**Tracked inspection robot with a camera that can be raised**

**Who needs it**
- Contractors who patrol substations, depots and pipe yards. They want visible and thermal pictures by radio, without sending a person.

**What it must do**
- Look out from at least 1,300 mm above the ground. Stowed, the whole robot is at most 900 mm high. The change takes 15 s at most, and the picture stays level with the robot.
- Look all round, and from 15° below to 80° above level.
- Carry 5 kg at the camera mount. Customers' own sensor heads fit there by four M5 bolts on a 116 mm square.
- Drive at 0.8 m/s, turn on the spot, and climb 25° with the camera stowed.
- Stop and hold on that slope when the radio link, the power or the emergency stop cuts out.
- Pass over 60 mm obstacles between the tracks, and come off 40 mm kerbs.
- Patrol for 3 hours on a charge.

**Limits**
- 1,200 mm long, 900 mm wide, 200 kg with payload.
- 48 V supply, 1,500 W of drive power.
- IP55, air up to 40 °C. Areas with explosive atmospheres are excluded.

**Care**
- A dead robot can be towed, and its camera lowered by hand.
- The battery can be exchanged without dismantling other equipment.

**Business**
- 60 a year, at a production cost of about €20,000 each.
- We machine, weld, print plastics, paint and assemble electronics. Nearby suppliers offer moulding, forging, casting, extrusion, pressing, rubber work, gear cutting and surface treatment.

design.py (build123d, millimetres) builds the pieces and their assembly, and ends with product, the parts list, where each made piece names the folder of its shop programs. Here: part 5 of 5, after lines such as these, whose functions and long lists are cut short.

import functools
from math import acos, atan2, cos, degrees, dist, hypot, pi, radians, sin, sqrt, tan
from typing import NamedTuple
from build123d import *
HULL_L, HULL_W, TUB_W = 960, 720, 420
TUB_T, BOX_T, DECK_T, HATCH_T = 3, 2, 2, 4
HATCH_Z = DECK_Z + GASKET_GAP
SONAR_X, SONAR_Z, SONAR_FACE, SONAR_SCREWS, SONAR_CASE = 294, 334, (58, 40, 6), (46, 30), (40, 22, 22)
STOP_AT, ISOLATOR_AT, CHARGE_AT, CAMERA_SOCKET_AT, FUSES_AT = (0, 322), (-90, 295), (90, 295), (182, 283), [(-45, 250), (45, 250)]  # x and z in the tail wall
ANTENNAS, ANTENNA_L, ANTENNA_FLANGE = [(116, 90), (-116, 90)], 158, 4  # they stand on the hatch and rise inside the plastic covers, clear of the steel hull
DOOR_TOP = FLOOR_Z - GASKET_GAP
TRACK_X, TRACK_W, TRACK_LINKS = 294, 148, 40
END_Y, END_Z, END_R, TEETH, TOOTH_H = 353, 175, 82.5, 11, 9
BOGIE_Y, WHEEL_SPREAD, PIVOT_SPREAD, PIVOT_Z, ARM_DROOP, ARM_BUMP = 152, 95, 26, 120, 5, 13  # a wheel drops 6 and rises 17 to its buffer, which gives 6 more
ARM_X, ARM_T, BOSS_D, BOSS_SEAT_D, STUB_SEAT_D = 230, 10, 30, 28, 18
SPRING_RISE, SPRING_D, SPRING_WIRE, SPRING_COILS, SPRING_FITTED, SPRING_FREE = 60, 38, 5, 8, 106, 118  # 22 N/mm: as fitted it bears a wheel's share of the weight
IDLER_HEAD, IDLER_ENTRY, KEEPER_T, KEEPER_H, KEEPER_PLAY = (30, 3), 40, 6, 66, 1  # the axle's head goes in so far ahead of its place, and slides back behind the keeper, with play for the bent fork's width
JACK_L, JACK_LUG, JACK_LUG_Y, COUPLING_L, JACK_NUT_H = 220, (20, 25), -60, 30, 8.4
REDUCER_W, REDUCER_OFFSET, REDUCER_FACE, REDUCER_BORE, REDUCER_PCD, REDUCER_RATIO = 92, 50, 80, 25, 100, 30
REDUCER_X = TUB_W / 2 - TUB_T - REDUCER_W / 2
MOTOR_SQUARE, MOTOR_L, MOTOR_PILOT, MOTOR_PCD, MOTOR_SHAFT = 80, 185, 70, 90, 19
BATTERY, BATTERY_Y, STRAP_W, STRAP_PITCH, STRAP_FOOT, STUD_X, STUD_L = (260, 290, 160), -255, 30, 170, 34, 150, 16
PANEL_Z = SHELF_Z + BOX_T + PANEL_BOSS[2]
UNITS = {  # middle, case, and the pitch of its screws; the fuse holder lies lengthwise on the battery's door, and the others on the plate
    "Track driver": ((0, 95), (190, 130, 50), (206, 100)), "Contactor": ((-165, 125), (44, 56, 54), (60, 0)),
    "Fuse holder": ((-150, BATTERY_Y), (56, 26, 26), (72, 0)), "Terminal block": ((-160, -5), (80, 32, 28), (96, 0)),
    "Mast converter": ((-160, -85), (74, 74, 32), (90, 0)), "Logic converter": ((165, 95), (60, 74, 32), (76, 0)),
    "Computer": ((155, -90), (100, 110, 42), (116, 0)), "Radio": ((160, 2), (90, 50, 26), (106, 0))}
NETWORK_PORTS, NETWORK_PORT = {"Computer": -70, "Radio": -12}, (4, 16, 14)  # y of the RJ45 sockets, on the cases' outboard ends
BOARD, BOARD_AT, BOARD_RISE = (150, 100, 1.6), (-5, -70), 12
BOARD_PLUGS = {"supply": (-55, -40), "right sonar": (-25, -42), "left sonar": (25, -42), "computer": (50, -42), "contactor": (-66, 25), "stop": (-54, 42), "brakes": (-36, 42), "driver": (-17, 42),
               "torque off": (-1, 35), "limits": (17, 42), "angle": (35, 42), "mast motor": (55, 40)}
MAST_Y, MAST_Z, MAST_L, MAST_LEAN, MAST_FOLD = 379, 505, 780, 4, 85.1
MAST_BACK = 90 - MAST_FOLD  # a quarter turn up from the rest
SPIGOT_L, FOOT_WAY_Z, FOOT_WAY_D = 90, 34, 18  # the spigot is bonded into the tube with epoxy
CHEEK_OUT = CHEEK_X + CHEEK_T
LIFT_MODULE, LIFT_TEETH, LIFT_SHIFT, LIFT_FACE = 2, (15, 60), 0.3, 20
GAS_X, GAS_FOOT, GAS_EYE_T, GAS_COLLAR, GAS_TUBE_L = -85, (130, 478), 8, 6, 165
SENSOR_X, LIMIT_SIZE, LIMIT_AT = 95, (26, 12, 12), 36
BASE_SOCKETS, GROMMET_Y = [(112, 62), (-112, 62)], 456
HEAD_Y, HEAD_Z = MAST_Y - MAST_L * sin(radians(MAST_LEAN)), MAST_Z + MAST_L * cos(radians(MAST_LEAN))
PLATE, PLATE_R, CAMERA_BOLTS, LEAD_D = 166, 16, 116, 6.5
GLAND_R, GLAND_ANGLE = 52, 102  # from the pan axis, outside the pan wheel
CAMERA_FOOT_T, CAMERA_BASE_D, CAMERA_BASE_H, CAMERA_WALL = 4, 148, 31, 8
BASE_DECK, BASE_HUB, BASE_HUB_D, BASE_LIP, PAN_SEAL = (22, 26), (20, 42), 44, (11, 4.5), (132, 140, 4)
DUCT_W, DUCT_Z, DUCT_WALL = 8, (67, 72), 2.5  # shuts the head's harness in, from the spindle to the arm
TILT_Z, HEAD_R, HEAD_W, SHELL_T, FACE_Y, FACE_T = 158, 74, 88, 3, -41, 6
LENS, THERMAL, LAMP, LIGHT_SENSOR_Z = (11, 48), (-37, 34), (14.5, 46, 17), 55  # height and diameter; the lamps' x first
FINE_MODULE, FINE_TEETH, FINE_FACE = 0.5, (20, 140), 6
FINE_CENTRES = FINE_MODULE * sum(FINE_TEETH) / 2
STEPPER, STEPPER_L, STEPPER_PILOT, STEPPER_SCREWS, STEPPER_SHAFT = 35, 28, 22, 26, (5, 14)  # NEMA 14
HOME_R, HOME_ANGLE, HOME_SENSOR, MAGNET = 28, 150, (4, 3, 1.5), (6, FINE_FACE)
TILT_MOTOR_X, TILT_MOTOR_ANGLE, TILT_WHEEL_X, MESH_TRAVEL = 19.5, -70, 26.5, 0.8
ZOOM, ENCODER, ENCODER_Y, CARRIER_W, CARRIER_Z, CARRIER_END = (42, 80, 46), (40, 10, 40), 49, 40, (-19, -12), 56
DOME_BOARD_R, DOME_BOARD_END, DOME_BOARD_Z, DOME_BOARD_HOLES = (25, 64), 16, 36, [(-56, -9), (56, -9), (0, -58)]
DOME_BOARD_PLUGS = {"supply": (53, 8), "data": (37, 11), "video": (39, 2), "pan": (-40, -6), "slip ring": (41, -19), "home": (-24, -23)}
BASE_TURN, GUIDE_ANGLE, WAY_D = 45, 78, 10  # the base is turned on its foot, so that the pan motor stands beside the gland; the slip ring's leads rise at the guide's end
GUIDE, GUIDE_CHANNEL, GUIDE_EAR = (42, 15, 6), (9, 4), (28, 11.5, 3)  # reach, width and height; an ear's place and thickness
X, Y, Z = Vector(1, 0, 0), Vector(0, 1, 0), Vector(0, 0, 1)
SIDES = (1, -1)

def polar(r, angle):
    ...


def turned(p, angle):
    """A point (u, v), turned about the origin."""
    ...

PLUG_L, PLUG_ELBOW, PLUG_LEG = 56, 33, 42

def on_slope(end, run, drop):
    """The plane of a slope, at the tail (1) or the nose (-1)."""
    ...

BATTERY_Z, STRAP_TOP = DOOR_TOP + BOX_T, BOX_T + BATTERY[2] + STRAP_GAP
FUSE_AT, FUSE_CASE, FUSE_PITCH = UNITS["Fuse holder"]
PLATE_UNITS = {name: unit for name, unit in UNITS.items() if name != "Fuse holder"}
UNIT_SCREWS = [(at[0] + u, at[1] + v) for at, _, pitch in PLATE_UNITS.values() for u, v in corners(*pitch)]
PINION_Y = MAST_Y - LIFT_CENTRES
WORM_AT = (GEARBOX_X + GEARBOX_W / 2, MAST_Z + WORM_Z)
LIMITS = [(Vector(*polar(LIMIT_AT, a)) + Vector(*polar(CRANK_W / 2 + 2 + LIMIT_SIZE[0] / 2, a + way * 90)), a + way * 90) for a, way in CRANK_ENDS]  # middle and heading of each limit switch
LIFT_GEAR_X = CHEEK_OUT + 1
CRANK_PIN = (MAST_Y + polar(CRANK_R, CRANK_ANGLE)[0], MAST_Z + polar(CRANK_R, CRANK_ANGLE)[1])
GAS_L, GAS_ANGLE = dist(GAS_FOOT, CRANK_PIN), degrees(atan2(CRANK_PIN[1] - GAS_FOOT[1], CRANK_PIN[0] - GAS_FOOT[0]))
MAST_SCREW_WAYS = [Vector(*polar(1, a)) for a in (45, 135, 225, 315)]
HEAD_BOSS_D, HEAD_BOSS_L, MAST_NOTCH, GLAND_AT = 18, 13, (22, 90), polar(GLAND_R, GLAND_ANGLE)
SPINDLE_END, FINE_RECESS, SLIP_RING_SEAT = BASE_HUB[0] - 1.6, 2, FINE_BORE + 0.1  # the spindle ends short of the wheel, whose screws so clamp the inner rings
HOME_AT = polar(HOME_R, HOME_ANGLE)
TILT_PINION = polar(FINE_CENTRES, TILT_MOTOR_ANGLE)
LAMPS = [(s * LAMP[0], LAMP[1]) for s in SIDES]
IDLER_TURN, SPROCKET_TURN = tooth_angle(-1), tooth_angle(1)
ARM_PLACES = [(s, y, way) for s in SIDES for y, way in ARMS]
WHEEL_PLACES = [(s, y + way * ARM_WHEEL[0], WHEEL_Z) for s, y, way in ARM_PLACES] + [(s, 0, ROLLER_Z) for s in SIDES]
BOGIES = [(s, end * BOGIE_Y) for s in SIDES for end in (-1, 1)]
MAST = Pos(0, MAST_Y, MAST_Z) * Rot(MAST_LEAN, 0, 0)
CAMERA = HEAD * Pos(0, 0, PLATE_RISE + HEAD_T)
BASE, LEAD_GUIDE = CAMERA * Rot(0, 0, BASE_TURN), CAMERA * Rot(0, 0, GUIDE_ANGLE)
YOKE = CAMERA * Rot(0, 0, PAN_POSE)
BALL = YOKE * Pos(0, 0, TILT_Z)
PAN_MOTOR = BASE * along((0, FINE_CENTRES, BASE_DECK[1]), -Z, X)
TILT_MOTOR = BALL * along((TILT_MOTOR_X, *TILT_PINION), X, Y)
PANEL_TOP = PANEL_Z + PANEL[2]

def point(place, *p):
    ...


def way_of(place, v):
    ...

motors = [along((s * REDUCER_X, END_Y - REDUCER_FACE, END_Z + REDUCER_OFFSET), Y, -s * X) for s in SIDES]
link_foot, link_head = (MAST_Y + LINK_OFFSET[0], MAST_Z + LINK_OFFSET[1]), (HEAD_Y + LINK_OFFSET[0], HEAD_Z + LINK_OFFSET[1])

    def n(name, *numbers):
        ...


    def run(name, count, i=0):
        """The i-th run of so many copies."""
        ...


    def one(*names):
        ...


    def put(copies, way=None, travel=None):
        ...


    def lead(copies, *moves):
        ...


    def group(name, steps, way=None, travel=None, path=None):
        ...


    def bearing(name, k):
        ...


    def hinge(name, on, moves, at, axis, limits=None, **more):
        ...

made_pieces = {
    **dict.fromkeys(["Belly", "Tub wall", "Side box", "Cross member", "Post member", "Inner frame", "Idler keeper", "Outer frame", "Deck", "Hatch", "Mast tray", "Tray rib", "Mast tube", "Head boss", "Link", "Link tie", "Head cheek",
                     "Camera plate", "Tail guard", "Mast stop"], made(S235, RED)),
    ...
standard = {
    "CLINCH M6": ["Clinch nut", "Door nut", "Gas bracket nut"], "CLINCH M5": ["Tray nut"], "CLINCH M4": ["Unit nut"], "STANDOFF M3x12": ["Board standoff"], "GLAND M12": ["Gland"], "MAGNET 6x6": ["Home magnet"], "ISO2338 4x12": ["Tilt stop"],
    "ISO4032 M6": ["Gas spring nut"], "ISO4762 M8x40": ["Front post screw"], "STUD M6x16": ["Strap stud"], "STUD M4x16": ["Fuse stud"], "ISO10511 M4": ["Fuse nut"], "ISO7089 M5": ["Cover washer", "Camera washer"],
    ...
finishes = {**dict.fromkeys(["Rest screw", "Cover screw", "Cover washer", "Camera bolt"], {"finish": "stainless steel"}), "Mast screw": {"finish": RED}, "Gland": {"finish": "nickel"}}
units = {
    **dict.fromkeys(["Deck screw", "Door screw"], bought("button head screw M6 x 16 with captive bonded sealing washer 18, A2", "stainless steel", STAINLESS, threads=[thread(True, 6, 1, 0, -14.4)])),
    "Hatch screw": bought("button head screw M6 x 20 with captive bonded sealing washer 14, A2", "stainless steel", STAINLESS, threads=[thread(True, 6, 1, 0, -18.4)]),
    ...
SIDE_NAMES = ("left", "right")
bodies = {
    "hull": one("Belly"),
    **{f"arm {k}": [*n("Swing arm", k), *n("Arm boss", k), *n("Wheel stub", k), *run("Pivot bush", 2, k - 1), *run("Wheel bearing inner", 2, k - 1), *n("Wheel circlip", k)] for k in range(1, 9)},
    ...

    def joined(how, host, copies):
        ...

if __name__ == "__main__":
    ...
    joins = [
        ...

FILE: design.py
        *joined("press", "Yoke-1", one("Pan seal") + run("Well plug", 3)), *joined("glue", "Yoke-1", one("Tilt stop", "Vent") + run("Yoke sleeve", 3)),
        *joined("glue", "Head face-1", one("Lens window", "Thermal window", "Thermal core", "Light sensor") + run("Lamp", 2))]

    across, ahead, mast_up = Vector(way_of(YOKE, X)), Vector(way_of(YOKE, -Y)), Vector(way_of(MAST, Z))
    joints = [
        *(hinge(f"{side} track", "hull", f"{side} sprocket", (s * TRACK_X, END_Y, END_Z), X) for s, side in zip(SIDES, SIDE_NAMES)),
        hinge("mast", "hull", "mast", (0, MAST_Y, MAST_Z), X, (-MAST_BACK, MAST_FOLD)),
        hinge("head pivot", "mast", "head", (0, HEAD_Y, HEAD_Z), X, (-MAST_FOLD, MAST_BACK)),
        hinge("links", "hull", "links", (0, *link_foot), X, (-MAST_BACK, MAST_FOLD)),
        hinge("pan", "head", "yoke", point(YOKE, 0, 0, CAMERA_BASE_H), Z, (-180, 180)),  # the controller's turn; the slip ring would let it go on
        hinge("tilt", "yoke", "camera", point(BALL, 0, 0, 0), -across, (-20, 90)),
        hinge("lift pinion", "hull", "lift pinion", (LIFT_GEAR_X, PINION_Y, MAST_Z), X),
        hinge("gas spring foot", "hull", "gas tube", (GAS_X, *GAS_FOOT), X, (-2, 10)),
        {"name": "gas spring", "type": "slide", "on": "gas tube", "moves": "gas rod", "at": [GAS_X, *CRANK_PIN], "axis": [0, *polar(1, GAS_ANGLE)], "range": [-75, 5]},
        hinge("pan rotor", "head", "pan rotor", point(PAN_MOTOR, 0, 0, 0), Z), hinge("tilt rotor", "camera", "tilt rotor", point(TILT_MOTOR, 0, 0, 0), -across),
        *(hinge(f"{side} rotor", "hull", f"{side} rotor", place.position, Y) for place, side in zip(motors, SIDE_NAMES)),
        *(hinge(f"{side} idler", "hull", f"{side} idler", (s * TRACK_X, -END_Y, END_Z), X) for s, side in zip(SIDES, SIDE_NAMES)),
        *(hinge(f"arm {k}", "hull", f"arm {k}", (s * TRACK_X, y, PIVOT_Z), way * X, (-ARM_DROOP, ARM_BUMP)) for k, (s, y, way) in enumerate(ARM_PLACES, 1)),
        *(hinge(f"wheel {k}", f"arm {k}" if k <= 8 else "hull", f"wheel {k}", (s * TRACK_X, y, z), X) for k, (s, y, z) in enumerate(WHEEL_PLACES, 1))]
    fine_ratio, lift_ratio = FINE_TEETH[1] / FINE_TEETH[0], LIFT_TEETH[1] / LIFT_TEETH[0]
    couples = [
        *({"follows": f"{side} rotor", "drive": f"{side} track", "ratio": REDUCER_RATIO, "between": [f"Reducer input-{k}", f"Reducer output-{k}"], "unit": True} for k, side in enumerate(SIDE_NAMES, 1)),
        *({"follows": f"{side} idler", "drive": f"{side} track", "between": [f"Toothed disc-{k}", f"Toothed disc-{k + 2}"], "belt": f"Track-{k}"} for k, side in enumerate(SIDE_NAMES, 1)),
        *({"follows": f"wheel {k}", "drive": f"{SIDE_NAMES[s < 0]} track", "between": [f"Road wheel-{k}", f"Toothed disc-{3 + (s < 0)}"], "belt": f"Track-{1 + (s < 0)}"} for k, (s, _, _) in enumerate(WHEEL_PLACES, 1)),
        {"follows": "lift pinion", "drive": "mast", "ratio": -lift_ratio, "between": one("Lift pinion", "Lift wheel")},
        {"follows": "pan rotor", "drive": "pan", "ratio": -fine_ratio, "between": one("Camera pinion", "Camera wheel")},
        {"follows": "tilt rotor", "drive": "tilt", "ratio": fine_ratio, "between": ["Camera pinion-2", "Camera wheel-2"]}]

    def bearings_in(name, i, way, travel=20):
        """A wheel's two bearings, pressed in from both sides."""
        return [put(bearing(name, 2 * i + 1), -way, travel), put(bearing(name, 2 * i + 2), way, travel)]

    def wheel_on(k, out):
        return [*group(f"wheel {k}", [put(n("Road wheel", k)), *bearings_in("Wheel bearing", k - 1, out)], out, 130), put(n("Wheel circlip", k), out, 30)]

    def drive_steps(i, out):
        k, side = i + 1, SIDE_NAMES[i]
        return [
            put(run("Frame axle", 4, i) + n("Roller axle", k) + n("Jack lug", k) + run("Stop rod", 4, i), out, 160), put(run("Buffer", 4, i), out, 160),
            lead(n("Inner bolt", *(6 * i + j for j in (1, 2, 5, 6))) + run("Inner stop bolt", 2, 2 * i), -out * 30, Z * 320),
            lead(n("Inner bolt", *(6 * i + j for j in (3, 4))) + run("Inner stop bolt", 2, 2 * i + 1), -out * 30, -Y * 130, Z * 320),
            *group(f"{side} gearmotor", [put([f"Reducer {part}-{k}" for part in ("case", "output", "input")]), put(n("Track motor", k) + n("Track rotor", k), -Y, 50), put(run("Motor screw", 4, i), -Y, 200)],
                   path=[-out * 100, -Y * 300, Z * 320]),
            *group(f"{side} cartridge", [put(n("Drive shaft", k)), put(bearing("Drive bearing", 2 * i + 1), out, 100), put(n("Bearing housing", k), out, 100), put(n("Bearing spacer", k), out, 80),
                                         put(bearing("Drive bearing", 2 * i + 2), out, 70), put(n("Shaft seal", k), out, 50), put(n("Reducer key", k) + n("Hub key", k), Vector(0, *polar(1, SPROCKET_TURN)), 60)], out, 260),
            put(run("Housing screw", 4, i), out, 170),
            *group(f"{side} sprocket", [put(n("Sprocket hub", k)), put(n("Toothed disc", k + 2), out, 20), put(run("Sprocket screw", 4, i), out, 30)], out, 120),
            put(n("Hub washer", k), out, 70), put(n("End bolt", 2 * k), out, 90)]

    def arm_group(k, out):
        return {"group": f"arm {k}", "steps": [put(n("Swing arm", k)), put(n("Arm boss", k), out, 40), put(n("Wheel stub", k), out, 20), put(n("Pivot bush", 2 * k - 1), -out, 30), put(n("Pivot bush", 2 * k), out, 30), *wheel_on(k, out)]}

    def running_gear_steps(i, out):
        k, side = i + 1, SIDE_NAMES[i]
        bogie = lambda b: group(f"bogie {b}", [arm_group(2 * b - 1, out), put([f"@arm {2 * b - 1}"]), put(n("Bogie spring", b), Y, 30), arm_group(2 * b, out), put([f"@arm {2 * b}"], Y, 40)], out, 170)
        return [
            *bogie(2 * k - 1), *bogie(2 * k), *wheel_on(8 + k, out),
            *group(f"{side} idler", [
                put(n("Toothed disc", k)), put(n("Idler drum", 2 * k - 1), -out, 20), put(n("Idler drum", 2 * k), out, 20), put(run("Idler screw", 4, i), out, 90), put(run("Idler nut", 4, i), -out, 20),
                put(bearing("Idler bearing", 2 * k - 1), -out, 30), put(n("Idler spacer", k), out, 60), put(bearing("Idler bearing", 2 * k), out, 30),
                put(n("Fork spacer", 2 * k - 1), -out, 20), put(n("Fork spacer", 2 * k), out, 20), put(n("Idler fork", k), Y, 120), put(n("Idler axle", k), -out, 160), put(n("Slide block", k), out, 30),
                put(n("Jack screw", k), Y, 20), put(n("Jack nut", 2 * k - 1), Y, JACK_L), put(n("Jack nut", 2 * k), Y, 90), put(n("Long nut", k), Y, 80)], path=[-Y * IDLER_ENTRY, out * 170]),
            *group(f"{side} outer frame", [put(n("Outer frame", k)), put(run("Skirt nut", 2, i), -out, 10)], out, 50),
            put(run("Outer bolt", 6, i) + run("Outer stop bolt", 4, i) + n("End washer", k), out, 30), put(n("End bolt", 2 * k - 1), out, 30),
            {"put": n("Track", k), "in_place": "wound"},  # an endless loop: with the idler slid back, it is hooked on the sprocket and lifted over the idler; the long nut then draws it taut
            put(run("Skirt spacer", 2, i), out, 20), put(n("Skirt", k), out, 40), put(run("Skirt washer", 2, i), out, 10), put(run("Spring washer", 2, i), out, 10), put(run("Skirt bolt", 2, i), out, 60)]

    def both_sides(name, travel, count=1):
        return [put(run(name, count, i), s * X, travel) for i, s in enumerate(SIDES)]

    def side_box_steps(i):
        out = SIDES[i] * X
        return group(f"side box {i + 1}", [put(n("Side box", i + 1)), lead(n("Clinch nut", *range(11 + 4 * i, 15 + 4 * i)), -Z * 10, -out * 160), put(run("Plate boss", 2, i), Z, 110)], out, 170)

    slope_normals = [on_slope(end, 0, 0).z_dir for end in (-1, 1)]
    hull_steps = [
        put(one("Belly")), *(lead(run("Clinch nut", 5, i), -normal * 10, -end * Y * 60) for i, (end, normal) in enumerate(zip((-1, 1), slope_normals))), put(run("Door nut", 12), Z, 320),
        *both_sides("Tub wall", 160), *both_sides("Inner frame", 160), *both_sides("Idler keeper", 160), put(run("Stitch weld", 8), -Y, 20), put(run("Tail guard", 2), Y, 20),
        *side_box_steps(0),
        *(step for piece, nuts in (("Cross member-1", n("Clinch nut", 19, 20)), ("Cross member-2", n("Clinch nut", 21, 22, 23)), ("Post member-1", run("Weld nut", 2)))
          for step in group(f"{piece.lower()} with nuts", [put([piece]), put(nuts, -Z, 45)], path=[-X * 30, Z * 60])),
        *side_box_steps(1)]
    electric_steps = [
        put(run("Ultrasonic sensor", 2), -Y, 40), put(run("Sensor screw", 8), -Y, 20), put([*one("Stop button", "Isolator", "Charge socket", "Camera socket"), *run("Branch fuse", 2)], Y, 40),
        put([*run("Switch nut", 2), *one("Socket nut"), *run("Wall nut", 3)], -Y, 35),
        *group("electronics", [put(one("Electronics plate")), put(run("Board standoff", 6) + run("Unit nut", len(UNIT_SCREWS)), -Z, 20), put(one(*PLATE_UNITS, "Control board"), Z, 20),
                               put(run("Unit screw", len(UNIT_SCREWS)) + run("Board screw", 6), Z, 60)], path=[Z * 4, -Y * 30, Z * 110]),
        put(run("Plate screw", 4), Z, 110)]
    battery_steps = [
        *group("battery door", [put(one("Battery door")), put(one("Battery tray"), Z, 30), put(run("Strap stud", 4) + run("Fuse stud", 2), -Z, 20), put(one("Door gasket"), Z, 30), put(run("Door limiter", 12), Z, 30),
                                put(one("Battery", "Fuse holder"), Z, 40), put(run("Strap pad", 2), Z, 10), put(run("Battery strap", 2), Z, 180), put(run("Strap nut", 4) + run("Fuse nut", 2), Z, 180)], -Z, 200),
        put(run("Door screw", 12), -Z, 30)]
    deck_steps = [
        put(one("Deck gasket"), Z, 60), *(put(run("Deck limiter", 5, i), normal, 20) for i, normal in enumerate(slope_normals)), put(n("Deck limiter", *range(11, 24)) + run("Post limiter", 2), Z, 10),
        *group("deck", [put(one("Deck")), put(n("Clinch nut", *range(24, 33)), -Z, 60)], Z, 60),
        *(put(run("Deck screw", 5, i), normal, 30) for i, normal in enumerate(slope_normals)), put(n("Deck screw", *range(11, 19)), Z, 30), put(one("Hatch gasket"), Z, 10), put(run("Hatch limiter", 12), Z, 10),
        *group("hatch", [put(one("Hatch")), put(run("Weld nut", 2, 1), -Z, 10), put(one("Motor socket", "Sensor socket") + run("Antenna socket", 2), Z, 25), put(run("Antenna nut", 2), -Z, 25)], Z, 30), put(run("Hatch screw", 12), Z, 30),
        put(run("Rest post", 2), Z, 40), put(one("Rest bar"), Z, 30), put(run("Rest screw", 2), Z, 80), put(run("Front post", 2) + run("Rear post", 2), Z, 40)]
    key_way = Vector(0, *polar(1, MAST_LEAN))
    mast_base_steps = [
        *group("mast shaft", [
            put(one("Mast shaft")), put(one("Sensor marker"), -X, 15), put(one("Foot key"), key_way, 15), put(one("Mast foot"), X, 145), put(one("Foot grommet"), key_way, 15), *both_sides("Mast spacer", 80),
            *group("left cheek", [put(one("Left cheek")), put(bearing("Mast bearing", 1) + one("Pinion bush"), X, 20)], X, 60),
            *group("right cheek", [put(one("Right cheek")), put(bearing("Mast bearing", 2) + run("Limit switch", 2), -X, 20), put(run("Limit screw", 4), -X, 30)], -X, 60),
            *both_sides("Shim", 40), lead(one("Wheel key"), key_way * 6, X * 60), lead(one("Crank key"), key_way * 6, -X * 40),
            *group("slip hub", [put(one("Slip hub")), put(one("Lift wheel"), X, 50), put(one("Slip nut"), X, 40)], X, 60), put(one("Crank"), -X, 30), *both_sides("Mast circlip", 15)]),
        *group("links", [put(n("Link", 1)), put(run("Link tie", 2), -X, 10), put(n("Link", 2), -X, 10), *both_sides("Link bush", 15, 2)], -Y, 60),
        put(run("Link spacer", 2), -Y, 60), put(one("Lower link pin"), X, 140), put(n("Link clip", 1), Z, 80),
        put(run("Gearmotor spacer", 4), X, 60), *group("mast drive", [put(one("Mast gearmotor", "Gearmotor output")), put(one("Lift pinion"), -X, 40)], X, 70), put(run("Gearmotor screw", 4), X, 90),
        *group("tray", [put(one("Mast tray")), put(run("Tray rib", 2) + run("Tray nut", 8) + run("Gas bracket nut", 2), -Z, 20), put(one("Mast stop"), Z, 30)], -Z, 30),
        put(run("Cheek screw", 4), -Z, 30), put(one("Grommet"), Z, 100),
        put(one("Gas bracket"), Z, 140), put(run("Gas bracket screw", 2), Z, 140), put(run("Gas spring spacer", 2), -X, 90),
        put(one("Gas spring tube", "Gas spring rod"), -X, 90), put(run("Gas spring stud", 2), -X, 90), lead(one("Gas spring nut"), X * 10, Z * 100),
        *group("angle sensor", [put(one("Sensor bracket")), put(one("Angle sensor"), -X, 40), put(one("Sensor nut"), X, 15)], Z, 140), put(run("Bracket screw", 2), Z, 140)]
    mast_steps = [
        *group("mast tube", [put(one("Mast tube")), *both_sides("Head boss", 20), *both_sides("Head bush", 15)], mast_up, SPIGOT_L + 10),
        *(put(n("Mast screw", k), Vector(way_of(MAST, w)), 14) for k, w in enumerate(MAST_SCREW_WAYS, 1)),
        *group("head bracket", [put(one("Camera plate")), put(run("Head cheek", 2), -Z, 10)], Z, 90), put(one("Head pin", "Upper link pin"), X, 90), put(one("Head clip"), -Z, 20), put(n("Link clip", 2), Z, 15),
        lead(one("Left cover"), Z * 170, X * 200), lead(one("Right cover"), Z * 170, -X * 200), put(run("Cover washer", 6), Z, 170), put(run("Cover screw", 6), Z, 170)]
    camera_steps = [
        put(one("Camera base")), put(bearing("Camera bearing", 1), -Z, 30), put(one("Spindle spacer"), Z, 25), put(bearing("Camera bearing", 2), Z, 15),
        *group("pan motor", [put(one("Stepper", "Stepper rotor")), put(one("Camera pinion"), -Z, 15)], Z, 40), put(run("Pan motor screw", 4), -Z, 30),
        put(run("Board spacer", 3) + one("Home sensor"), Z, 35), put(one("Camera board"), Z, 25), put(run("Camera board screw", 3), Z, 25),
        *group("spindle", [put(one("Pan spindle")), put(one("Slip ring case", "Slip ring core"), -Z, 30)], Z, 60), *group("pan wheel", [put(one("Camera wheel")), put(one("Home magnet"), Z, 10)], -Z, 25), put(run("Wheel screw", 3), -Z, 30),
        *group("foot", [put(one("Camera foot")), put(one("Lead guide"), Z, 10), put(run("Guide screw", 2), Z, 15)], -Z, 15), put(run("Foot screw", 4) + one("Gland"), -Z, 20),
        *group("yoke", [put(one("Yoke")), put(run("Yoke sleeve", 3), Z, 190), put(one("Pan seal"), -Z, 10), put(one("Vent"), ahead, 10)], Z, 30), put(run("Yoke screw", 3), Z, 170), put(run("Well plug", 3), Z, 150),
        *group("head shell", [put(one("Head shell")), lead(["Home sensor-2"], -across * 15, ahead * 40), put(bearing("Camera bearing", 3), across, 15), put(bearing("Camera bearing", 4), -across, 15)], Z, 140),
        *group("tilt wheel", [put(["Camera wheel-2"]), put(["Home magnet-2"], across, 10)], ahead, 100),
        put(one("Gear axle"), across, 50), put(run("Wheel screw", 3, 1), -across, 120), put(one("Cable axle"), -across, 50), put(one("Tilt stop"), -across, 30),
        *group("tilt motor", [put(["Stepper-2", "Stepper rotor-2"]), put(["Camera pinion-2"], across, 15), put(one("Motor bracket"), across, 60), put(run("Tilt motor screw", 4), across, 20)],
               path=[-across * 9, ahead * 3 + Z * 18, ahead * 100]),
        put(run("Motor bracket screw", 2), ahead, 100),  # tightened with the mesh set, and tried over the whole tilt
        *(step for i, s in enumerate(SIDES) for step in (put(run("Axle screw", 3, i), s * across, 30), put(n("Arm cover", i + 1), s * across, 30), put(run("Arm cover screw", 8, i), s * across, 30))),
        *group("face", [put(one("Head face")), put(one("Lens window", "Thermal window"), ahead, 10), lead(one("Zoom block"), -ahead * 2.8, Z * 80), put(one("Video encoder"), Z, 80),
                        put(run("Zoom screw", 4) + run("Encoder screw", 2), -Z, 60),
                        put(one("Thermal core", "Light sensor") + run("Lamp", 2), -ahead, 110)], ahead, 140), put(run("Face screw", 2), -ahead, 30)]
    order = [*hull_steps, *(step for i, s in enumerate(SIDES) for step in drive_steps(i, s * X)), *(step for i, s in enumerate(SIDES) for step in running_gear_steps(i, s * X)), *electric_steps, *deck_steps,
             *group("mast base", mast_base_steps, Z, 60), put(run("Front post screw", 2) + run("Rear post screw", 2) + one("Motor plug", "Sensor plug") + run("Antenna", 2), Z, 150), *mast_steps,
             *group("camera", camera_steps, Z, 40), put(run("Camera bolt", 4), Z, 240), put(run("Camera washer", 4), -Z, 20), put(run("Camera nut", 4), -Z, 20),
             put(one("Camera plug"), Y, 50), *battery_steps]  # the camera's lead is fed down the mast, and then gets its plug; the battery comes last

    def cable(d, *route, finish="black rubber"):
        """A cable through the corners of its route, each rounded; a body's name holds for the points after it."""
        body, spots = "hull", []
        for item in route:
            body, spots = (item, spots) if isinstance(item, str) else (body, [*spots, (body, Vector(*item))])
        ways = [(b - a).normalized() for (_, a), (_, b) in zip(spots, spots[1:])]
        through = [(*spots[0], ways[0])]
        for (body, p), before, after in zip(spots[1:], ways, ways[1:]):
            reach = BEND * d * tan(radians(before.get_angle(after) / 2))
            through += [(body, p - before * reach, before), (body, p + after * reach, after)] if reach > 0.5 else [(body, p, after)]
        return {"d": d, "finish": finish, "through": [[body, list(p), list(way)] for body, p, way in [*through, (*spots[-1], ways[-1])]]}

    def free_between(first, second):
        """Two runs of one cable, which bends freely from the one to the other."""
        return {**first, "through": first["through"] + second["through"]}

    def plug(name, z, dx=0.0):
        """Up from a plug of the control board."""
        x, y = BOARD_AT[0] + BOARD_PLUGS[name][0] + dx, BOARD_AT[1] + BOARD_PLUGS[name][1]
        return (x, y, PANEL_Z + BOARD_RISE + BOARD[2]), (x, y, z)

    def dome_plug(name, z):
        return [point(BASE, *DOME_BOARD_PLUGS[name], high) for high in (DOME_BOARD_Z + BOARD[2], z)]

    def within(place, *points):
        return [point(place, *p) for p in points]

    BEND, PLUS = 3.2, "red plastic"  # the radius of a bend, in diameters
    inside_tail, (lead_x, lead_z), (riser_x, riser_y), battery_end = HULL_L / 2 - 30, CAMERA_SOCKET_AT, BASE_SOCKETS[0], BATTERY_Y + BATTERY[1] / 2
    under_socket, over_plug, (fuse_x, fuse_z), lead_y = HATCH_Z + HATCH_T - 10, HATCH_Z + HATCH_T + PLUG_L, FUSES_AT[1], HULL_L / 2 + PLUG_ELBOW
    ports = [(UNITS[name][0][0] + UNITS[name][1][0] / 2 + NETWORK_PORT[0], y, PANEL_TOP + 12) for name, y in NETWORK_PORTS.items()]
    pack_z, fuse_top, supply_x, guide_z = BATTERY_Z + 122, DOOR_TOP + FUSE_CASE[2], DOME_BOARD_PLUGS["supply"][0], CAMERA_FOOT_T + GUIDE_CHANNEL[1] / 2
    down_way = lambda way, aside, *heights: within(BASE, *((*turned((GLAND_R, aside), way - BASE_TURN), z) for z in heights))
    switch_x = -CHEEK_OUT - LIMIT_SIZE[2] / 2
    socket_x, socket_y, motor_z = REDUCER_X - MOTOR_SQUARE / 2 - 14, [END_Y - REDUCER_FACE - y for y in (110, 145)], END_Z + REDUCER_OFFSET
    # Rails, and what hangs on them
    #   48 V: battery (30 Ah), 70 A fuse beside it, isolator with a 50 A trip, terminal block, in 10 mm2; slack loops let the door down until the pack is unplugged. Through the contactor it feeds the track driver, whose two
    #     channels (50 A peak) reach the track motors in 4 x 4 mm2; each encoder has its own shielded cable. The charge socket goes to the pack's protection board.
    #     Each converter takes its plus from the isolator through a 10 A fuse in the tail wall, and its minus from the terminal block.
    #   24 V, 10 A: mast converter to the control board, fused at 6.3 A. Each of the stop button's two contacts holds a force-guided relay, which the processor reads back.
    #     Behind both relays lie the bridge (3.6 A) of the mast gearmotor and the switches of the contactor's coil and both motor brakes; two lines go to the driver's
    #     safe-torque-off inputs. So the button cuts tracks and mast, and sets the brakes; the operator's stop, and a lost radio link, do the same through the processor.
    #     The limit switches trip 2 mm of the crank's way (3 degrees) before each end; from there the mast creeps to an angle that is taught with the links on the rest.
    #     On slopes over 15 degrees, which the computer's inertial sensor reads, the robot drives only with its mast folded.
    #   5 V, 0.5 A: the control board's regulator, for the mast's angle sensor and both ultrasonic sensors. CAN links board, track driver and computer.
    #   12 V, 10 A: logic converter to computer and radio. The camera's lead takes 12 V (2.5 A), RS-485 and Ethernet from the tail's socket up the mast to the camera board.
    #     That drives the pan stepper, and through the slip ring the tilt stepper and the lamps; encoder, cameras, light sensor and the tilt's home sensor hang on the same harness.
    #     At rest the steppers get a third of their current, which with the lamps on leaves 11 W in the head, and warms its shell by 16 K.
    #   Pictures: zoom block and thermal core each have a lead for video and control to the encoder. Its Ethernet goes through the slip ring's two pairs, across the
    #     camera board and down the mast to the computer's switch, and so to the radio.
    # On each board, two plugs are alike only where their pins are: the two CAN plugs, and those of the two ultrasonic sensors.
    # Each cable is drawn as one sheath round its cores
    cables = [
        cable(7, (-110, battery_end + 8, pack_z), *((FUSE_AT[0], y, z) for y, z in ((battery_end + 8, pack_z), (FUSE_AT[1] + 15, pack_z), (FUSE_AT[1] + 15, fuse_top))), finish=PLUS),  # battery to fuse
        cable(7, (-80, battery_end + 16, pack_z), (-80, -55, pack_z), (-80, -55, 125), (-80, -4, 125), (-80, -4, 378), (-132, -14, 378), (-132, -14, 346)),  # battery to terminal block
        cable(7, *((FUSE_AT[0], y, z) for y, z in ((FUSE_AT[1] - 15, fuse_top), (FUSE_AT[1] - 15, 250), (-45, 250), (-45, 150))), (-100, 30, 150), (-100, 30, 295), (-82, 250, 295), (-82, inside_tail, 295),
              finish=PLUS),  # fuse to isolator
        cable(7, (-95, inside_tail, 295), (-95, 400, 295), (-224, 290, 358), (-224, 160, 358), (-224, 60, 385), (-187, -5, 385), (-187, -5, 346), finish=PLUS),  # isolator to terminal block
        cable(7, (-167, -5, 346), (-167, -5, 395), (-165, 114, 395), (-165, 114, 372), finish=PLUS),  # terminal block to contactor
        cable(7, (-165, 136, 372), (-165, 136, 398), (-119, 130, 398), (-119, 130, 345), (-95, 130, 345), finish=PLUS),  # contactor to driver
        cable(7, (-125, 11, 334), (-125, 36, 334), (-95, 38, 334)),  # terminal block to driver
        *(cable(3, (-88 - 2 * s, inside_tail, 287), (-88 - 2 * s, 421 - 8 * s, 287), (s * fuse_x - 4, 421 - 8 * s, fuse_z + 3), (s * fuse_x - 4, inside_tail, fuse_z + 3), finish=PLUS) for s in SIDES),  # isolator to the branch fuses
        cable(3, (4 - fuse_x, inside_tail, fuse_z - 3), (4 - fuse_x, 385, fuse_z - 3), (-150, 300, 325), (-246, 200, 332), (-246, -70, 332), (-197, -70, 332), finish=PLUS),  # and on to the converters
        cable(3, (4 + fuse_x, inside_tail, fuse_z - 3), (4 + fuse_x, 385, fuse_z - 3), (150, 220, 332), (150, 132, 332), finish=PLUS),
        cable(5, (-160, -21, 332), (-160, -48, 332)),  # minus to the mast converter
        cable(5, (-120, 2, 328), (-104, 2, 328), (-88, 21, 328), (100, 21, 328), (116, 72, 332), (135, 72, 332)),  # minus to the logic converter
        cable(6, (90, inside_tail, 295), (90, 380, 295), (75, 300, 280), (75, 0, 280), (75, 0, 125), (75, -55, 125), (75, -55, pack_z), (75, battery_end + 12, pack_z)),  # charge socket
        *(cable(8, (s * 45, 160, 345), (s * 45, 215, 345), (s * 45, 215, motor_z), (s * 70, socket_y[0], motor_z), (s * socket_x, socket_y[0], motor_z)) for s in SIDES),  # track motors
        *(cable(5, (s * 22, 160, 345), (s * 22, 195, 345), (s * 22, 195, motor_z), (s * 60, socket_y[1], motor_z), (s * socket_x, socket_y[1], motor_z)) for s in SIDES),  # encoders
        *(cable(4, *plug("brakes", 372 + 4 * s, 2.5 * s), (s * 44, 4, 372 + 4 * s), (s * 44, 4, 255), (s * 80, socket_y[0] - 7, motor_z + 8), (s * socket_x, socket_y[0] - 7, motor_z + 8)) for s in SIDES),  # brakes
        cable(5, *plug("supply", 362), (-102, -105, 362), (-102, -105, 328), (-123, -105, 328)),  # 24 V
        cable(4, *plug("contactor", 358), (-108, 25, 358), (-128, 100, 340), (-146, 114, 340)),  # coil
        cable(5, *plug("stop", 380), (0, 154, 380), (0, 175, 358), (0, 300, 358), (0, 400, STOP_AT[1]), (0, inside_tail, STOP_AT[1])),  # stop button, four cores
        cable(3, *plug("torque off", 346), (-6, 30, 346)),
        cable(4, *plug("driver", 352), (-22, 30, 352)), cable(4, *plug("computer", 350), (105, -112, 350)),  # CAN
        *(cable(4, *plug(f"{side} sonar", 370), (s * 120, -200, 370), (s * SONAR_X, -400, SONAR_Z), (s * SONAR_X, SONAR_CASE[2] - HULL_L / 2, SONAR_Z)) for s, side in zip(SIDES, SIDE_NAMES)),
        cable(4, (165, 58, 332), (165, 27, 332)), cable(5, (187, 58, 336), (187, 42, 336), (232, 36, 350), (232, -45, 350), (205, -45, 350)),  # 12 V to radio and computer
        cable(5, ports[0], *((265, *p[1:]) for p in ports), ports[1]),  # Ethernet, with room for both plugs
        *(cable(3, (x, y, HATCH_Z + HATCH_T - 20), (x, y, 374), (150 + 25 * s, 45, 374), (160 + 25 * s, 6, 374), (160 + 25 * s, 6, 344)) for s, (x, y) in zip(SIDES, ANTENNAS)),  # antennas to radio
        cable(4.5, *plug("mast motor", 384), (riser_x, riser_y, 384), (riser_x, riser_y, under_socket)),  # the sockets' leads are plugged to the board before the hatch is shut
        *(cable(3, *plug(name, z, dx), (x - riser_x, riser_y, z), (x - riser_x, riser_y, under_socket)) for name, dx, x, z in (("angle", 0, 3.2, 394), ("limits", 2.5, 0, 390), ("limits", -2.5, -3.2, 386))),
        cable(4.5, (riser_x, riser_y, over_plug), (riser_x, riser_y, 520), (98, 90, 520), (riser_x, PINION_Y - 175, 520), (riser_x, PINION_Y - 175, WORM_AT[1] + 26)),  # mast motor
        cable(3, (-3.2 - riser_x, riser_y, over_plug), (-3.2 - riser_x, riser_y, 498), (-134, 82, 498), (-134, 110, 498), (-126, 300, 498), (-126, MAST_Y, MAST_Z), (-SENSOR_X - BOX_T - 14, MAST_Y, MAST_Z)),
        *(cable(3, (1.6 - 1.6 * s - riser_x, riser_y, over_plug), (1.6 - 1.6 * s - riser_x, riser_y, 488 - 2 * s), (-104, 90, 488 - 2 * s), (-riser_x, 185, 457 - 2 * s), (switch_x, 235, 457 - 2 * s),
                *[(switch_x, MAST_Y + 62, 455)] * (s > 0), *((switch_x, MAST_Y + p.X + u, MAST_Z + p.Y + v) for u, v in (polar(r, a) for r in (30, LIMIT_SIZE[0] / 2))))
          for s, (p, a) in zip(SIDES, LIMITS)),  # under the gas spring and along the cheek, to the limit switches
        cable(6, (205, -120, 345), (285, -120, 345), (285, 230, 345), (lead_x, 310, 328), (lead_x, 400, lead_z), (lead_x, HULL_L / 2 - 10, lead_z)),  # computer to the camera's socket
        free_between(  # the camera's lead: loose up the mast, out through its notch, and straight through gland and deck
            cable(LEAD_D, (lead_x, lead_y, lead_z + PLUG_LEG), (lead_x, lead_y, 340), (215, 483, 369), (262, 358, 414), (228, 326, 414), (186, 309, 414),
                  (140, 324, 414), (108, 360, 414), (70, 400, 404), (0, GROMMET_Y, 398), (0, GROMMET_Y, 462), (0, 492, 500), (0, 484, 562),
                  "mast", *within(MAST, (0, 55, FOOT_WAY_Z), (0, -5, FOOT_WAY_Z), (0, -5, 170), (GLAND_AT[0], -16, 300), (GLAND_AT[0], -16, MAST_L - 125))),
            cable(LEAD_D, "head", *within(CAMERA, (*GLAND_AT, -22), (*GLAND_AT, BASE_DECK[1])))),
        cable(2.5, "head", *within(BASE, (supply_x, 22, DOME_BOARD_Z + 6), (supply_x, 36, DOME_BOARD_Z + 6)), *down_way(GLAND_ANGLE, -1.5, DOME_BOARD_Z + 6, BASE_DECK[1])),  # its supply, to a plug that lies flat
        cable(2.5, "head", *dome_plug("data", 50), *down_way(GLAND_ANGLE, 1.5, 50, BASE_DECK[1])),
        *(cable(2.5, "head", *dome_plug(name, z), *down_way(GUIDE_ANGLE, aside, z, guide_z), point(LEAD_GUIDE, 3, aside, guide_z))
          for name, aside, z in (("video", 1.5, 51), ("slip ring", -1.5, 50))),  # through the lead guide to the slip ring
        cable(2.5, "head", *dome_plug("pan", 49), *within(BASE, (-36, FINE_CENTRES, 49), (-STEPPER / 2, FINE_CENTRES, 49))),
        cable(1.5, "head", *dome_plug("home", 47), *within(BASE, (-30, 0, 47), (HOME_AT[0], 28, 47), *((HOME_AT[0], y, BASE_DECK[1] + 0.9) for y in (28, HOME_AT[1] + HOME_SENSOR[1] / 2)))),
        *(cable(d, "yoke", *within(YOKE, (0, y, SPINDLE_END + 24), (0, y, sum(DUCT_Z) / 2), (-63, y, sum(DUCT_Z) / 2), (-63, y, TILT_Z), (-40, y, TILT_Z)), "camera", *within(BALL, *route)) for d, y, route in (
            (3, -1.5, [(-ZOOM[0] / 2, -1.5, 0)]), (2.5, 1.5, [(-31, 1.5, 0), (-31, ENCODER_Y, 0), (-ENCODER[0] / 2, ENCODER_Y, 0)]))),  # slip ring to head, through the yoke's duct: the harness, and the encoder's Ethernet and supply
        cable(1.5, "camera", *within(BALL, (-ZOOM[0] / 2, 34, 10), (-30, 34, 10), (-30, ENCODER_Y, 10), (-ENCODER[0] / 2, ENCODER_Y, 10))),  # zoom block to encoder
        cable(1.5, "camera", *within(BALL, (-13, -16, -30), (-25, -16, -30), (-25, -4, -13), (-25, ENCODER_Y, -13), (-ENCODER[0] / 2, ENCODER_Y, -8))),  # thermal core to encoder

        *(cable(d, "camera", *within(BALL, (-ZOOM[0] / 2, *start), (-29, *start), *route)) for d, start, route in (
            (2.5, (14, -6), [(-29, TILT_PINION[0], TILT_PINION[1]), (TILT_MOTOR_X - STEPPER_L, *TILT_PINION)]), (1.5, (-14, -6), [(-27, -24, THERMAL[0]), (-13, -24, THERMAL[0])]),
            (1.5, (0, 28), [(-27, 0, 44), (39, HOME_AT[0], 44), (39, HOME_AT[0], HOME_AT[1] + HOME_SENSOR[1] / 2)]),
            *((1.5, (y, 28), [(-27, y, 44), (x, -22, z), (x, FACE_Y + SHELL_T + back, z)]) for y, (x, z), back in zip((-6, -12, -9), [*LAMPS, (0, LIGHT_SENSOR_Z)], (3, 3, 0)))))]

    product = {
        "name": "Tracked inspection robot with a folding camera mast", "yearly": 60,
        "pieces": {**{name: {"folder": name.lower().replace(" ", "_"), **piece} for name, piece in made_pieces.items()}, **{name: {"bought": size, **finishes.get(name, {})} for size, names in standard.items() for name in names}, **units},
        "bodies": bodies, "joins": joins, "joints": joints, "couples": couples,
        "loops": [{"between": ["links", "head"], "at": [0, *link_head], "axis": list(X)}, {"between": ["gas rod", "mast"], "at": [GAS_X, *CRANK_PIN], "axis": list(X)}],
        "stops": [{"joint": f"arm {k}", "at": at, "between": [f"Swing arm-{k}", f"Buffer-{k}"]} for k in range(1, 9) for at in (-ARM_DROOP, ARM_BUMP)],
        "springs": [{"copy": f"Bogie spring-{k}", **{end: [f"arm {2 * k + i}", [s * (ARM_X + ARM_T / 2), y + way * SPRING_FITTED / 2, PIVOT_Z + SPRING_RISE]] for end, i, way in (("from", -1, -1), ("to", 0, 1))}}
                    for k, (s, y) in enumerate(BOGIES, 1)],
        "rolls": {"along": [0, -1, 0], "wheels": [["left track", "Toothed disc-3"], ["right track", "Toothed disc-4"]]},
        "drives": [*({"joint": f"{side} track", "by": [f"Track motor-{k}", f"Track rotor-{k}"], "rated": 60, "peak": 150, "speed": 600, "brake": True} for k, side in enumerate(SIDE_NAMES, 1)),
                   {"joint": "mast", "by": one("Mast gearmotor", "Gearmotor output"), "rated": 130, "peak": 150, "speed": 9, "brake": True},  # the bridge's limit sets the peak. It has no brake but its self-locking worm
                   {"joint": "pan", "by": one("Stepper", "Stepper rotor"), "rated": 0.9, "peak": 0.95, "speed": 60}, {"joint": "tilt", "by": ["Stepper-2", "Stepper rotor-2"], "rated": 0.9, "peak": 0.95, "speed": 40}],
        "tools": [{"on": "Camera plate-1", "at": point(CAMERA, 0, 0, 0), "payload_kg": 5}],
        "cables": cables, "order": order,
        "show": [{"move": {"mast": MAST_FOLD}, "seconds": 1.5}, {"move": {"roll": 500}, "seconds": 1.5}, {"move": {"mast": 0}, "seconds": 1.5}, {"move": {"pan": -100, "tilt": 45}, "seconds": 1}, {"light": True, "seconds": 0.5},
                 {"move": {"pan": 90, "tilt": -15}, "seconds": 1.5}, {"move": {"pan": 0, "tilt": 0}, "seconds": 1}],
        "spec": {"grams": 160000, "volts": 48, "watts": 1500, "ip": 55}}
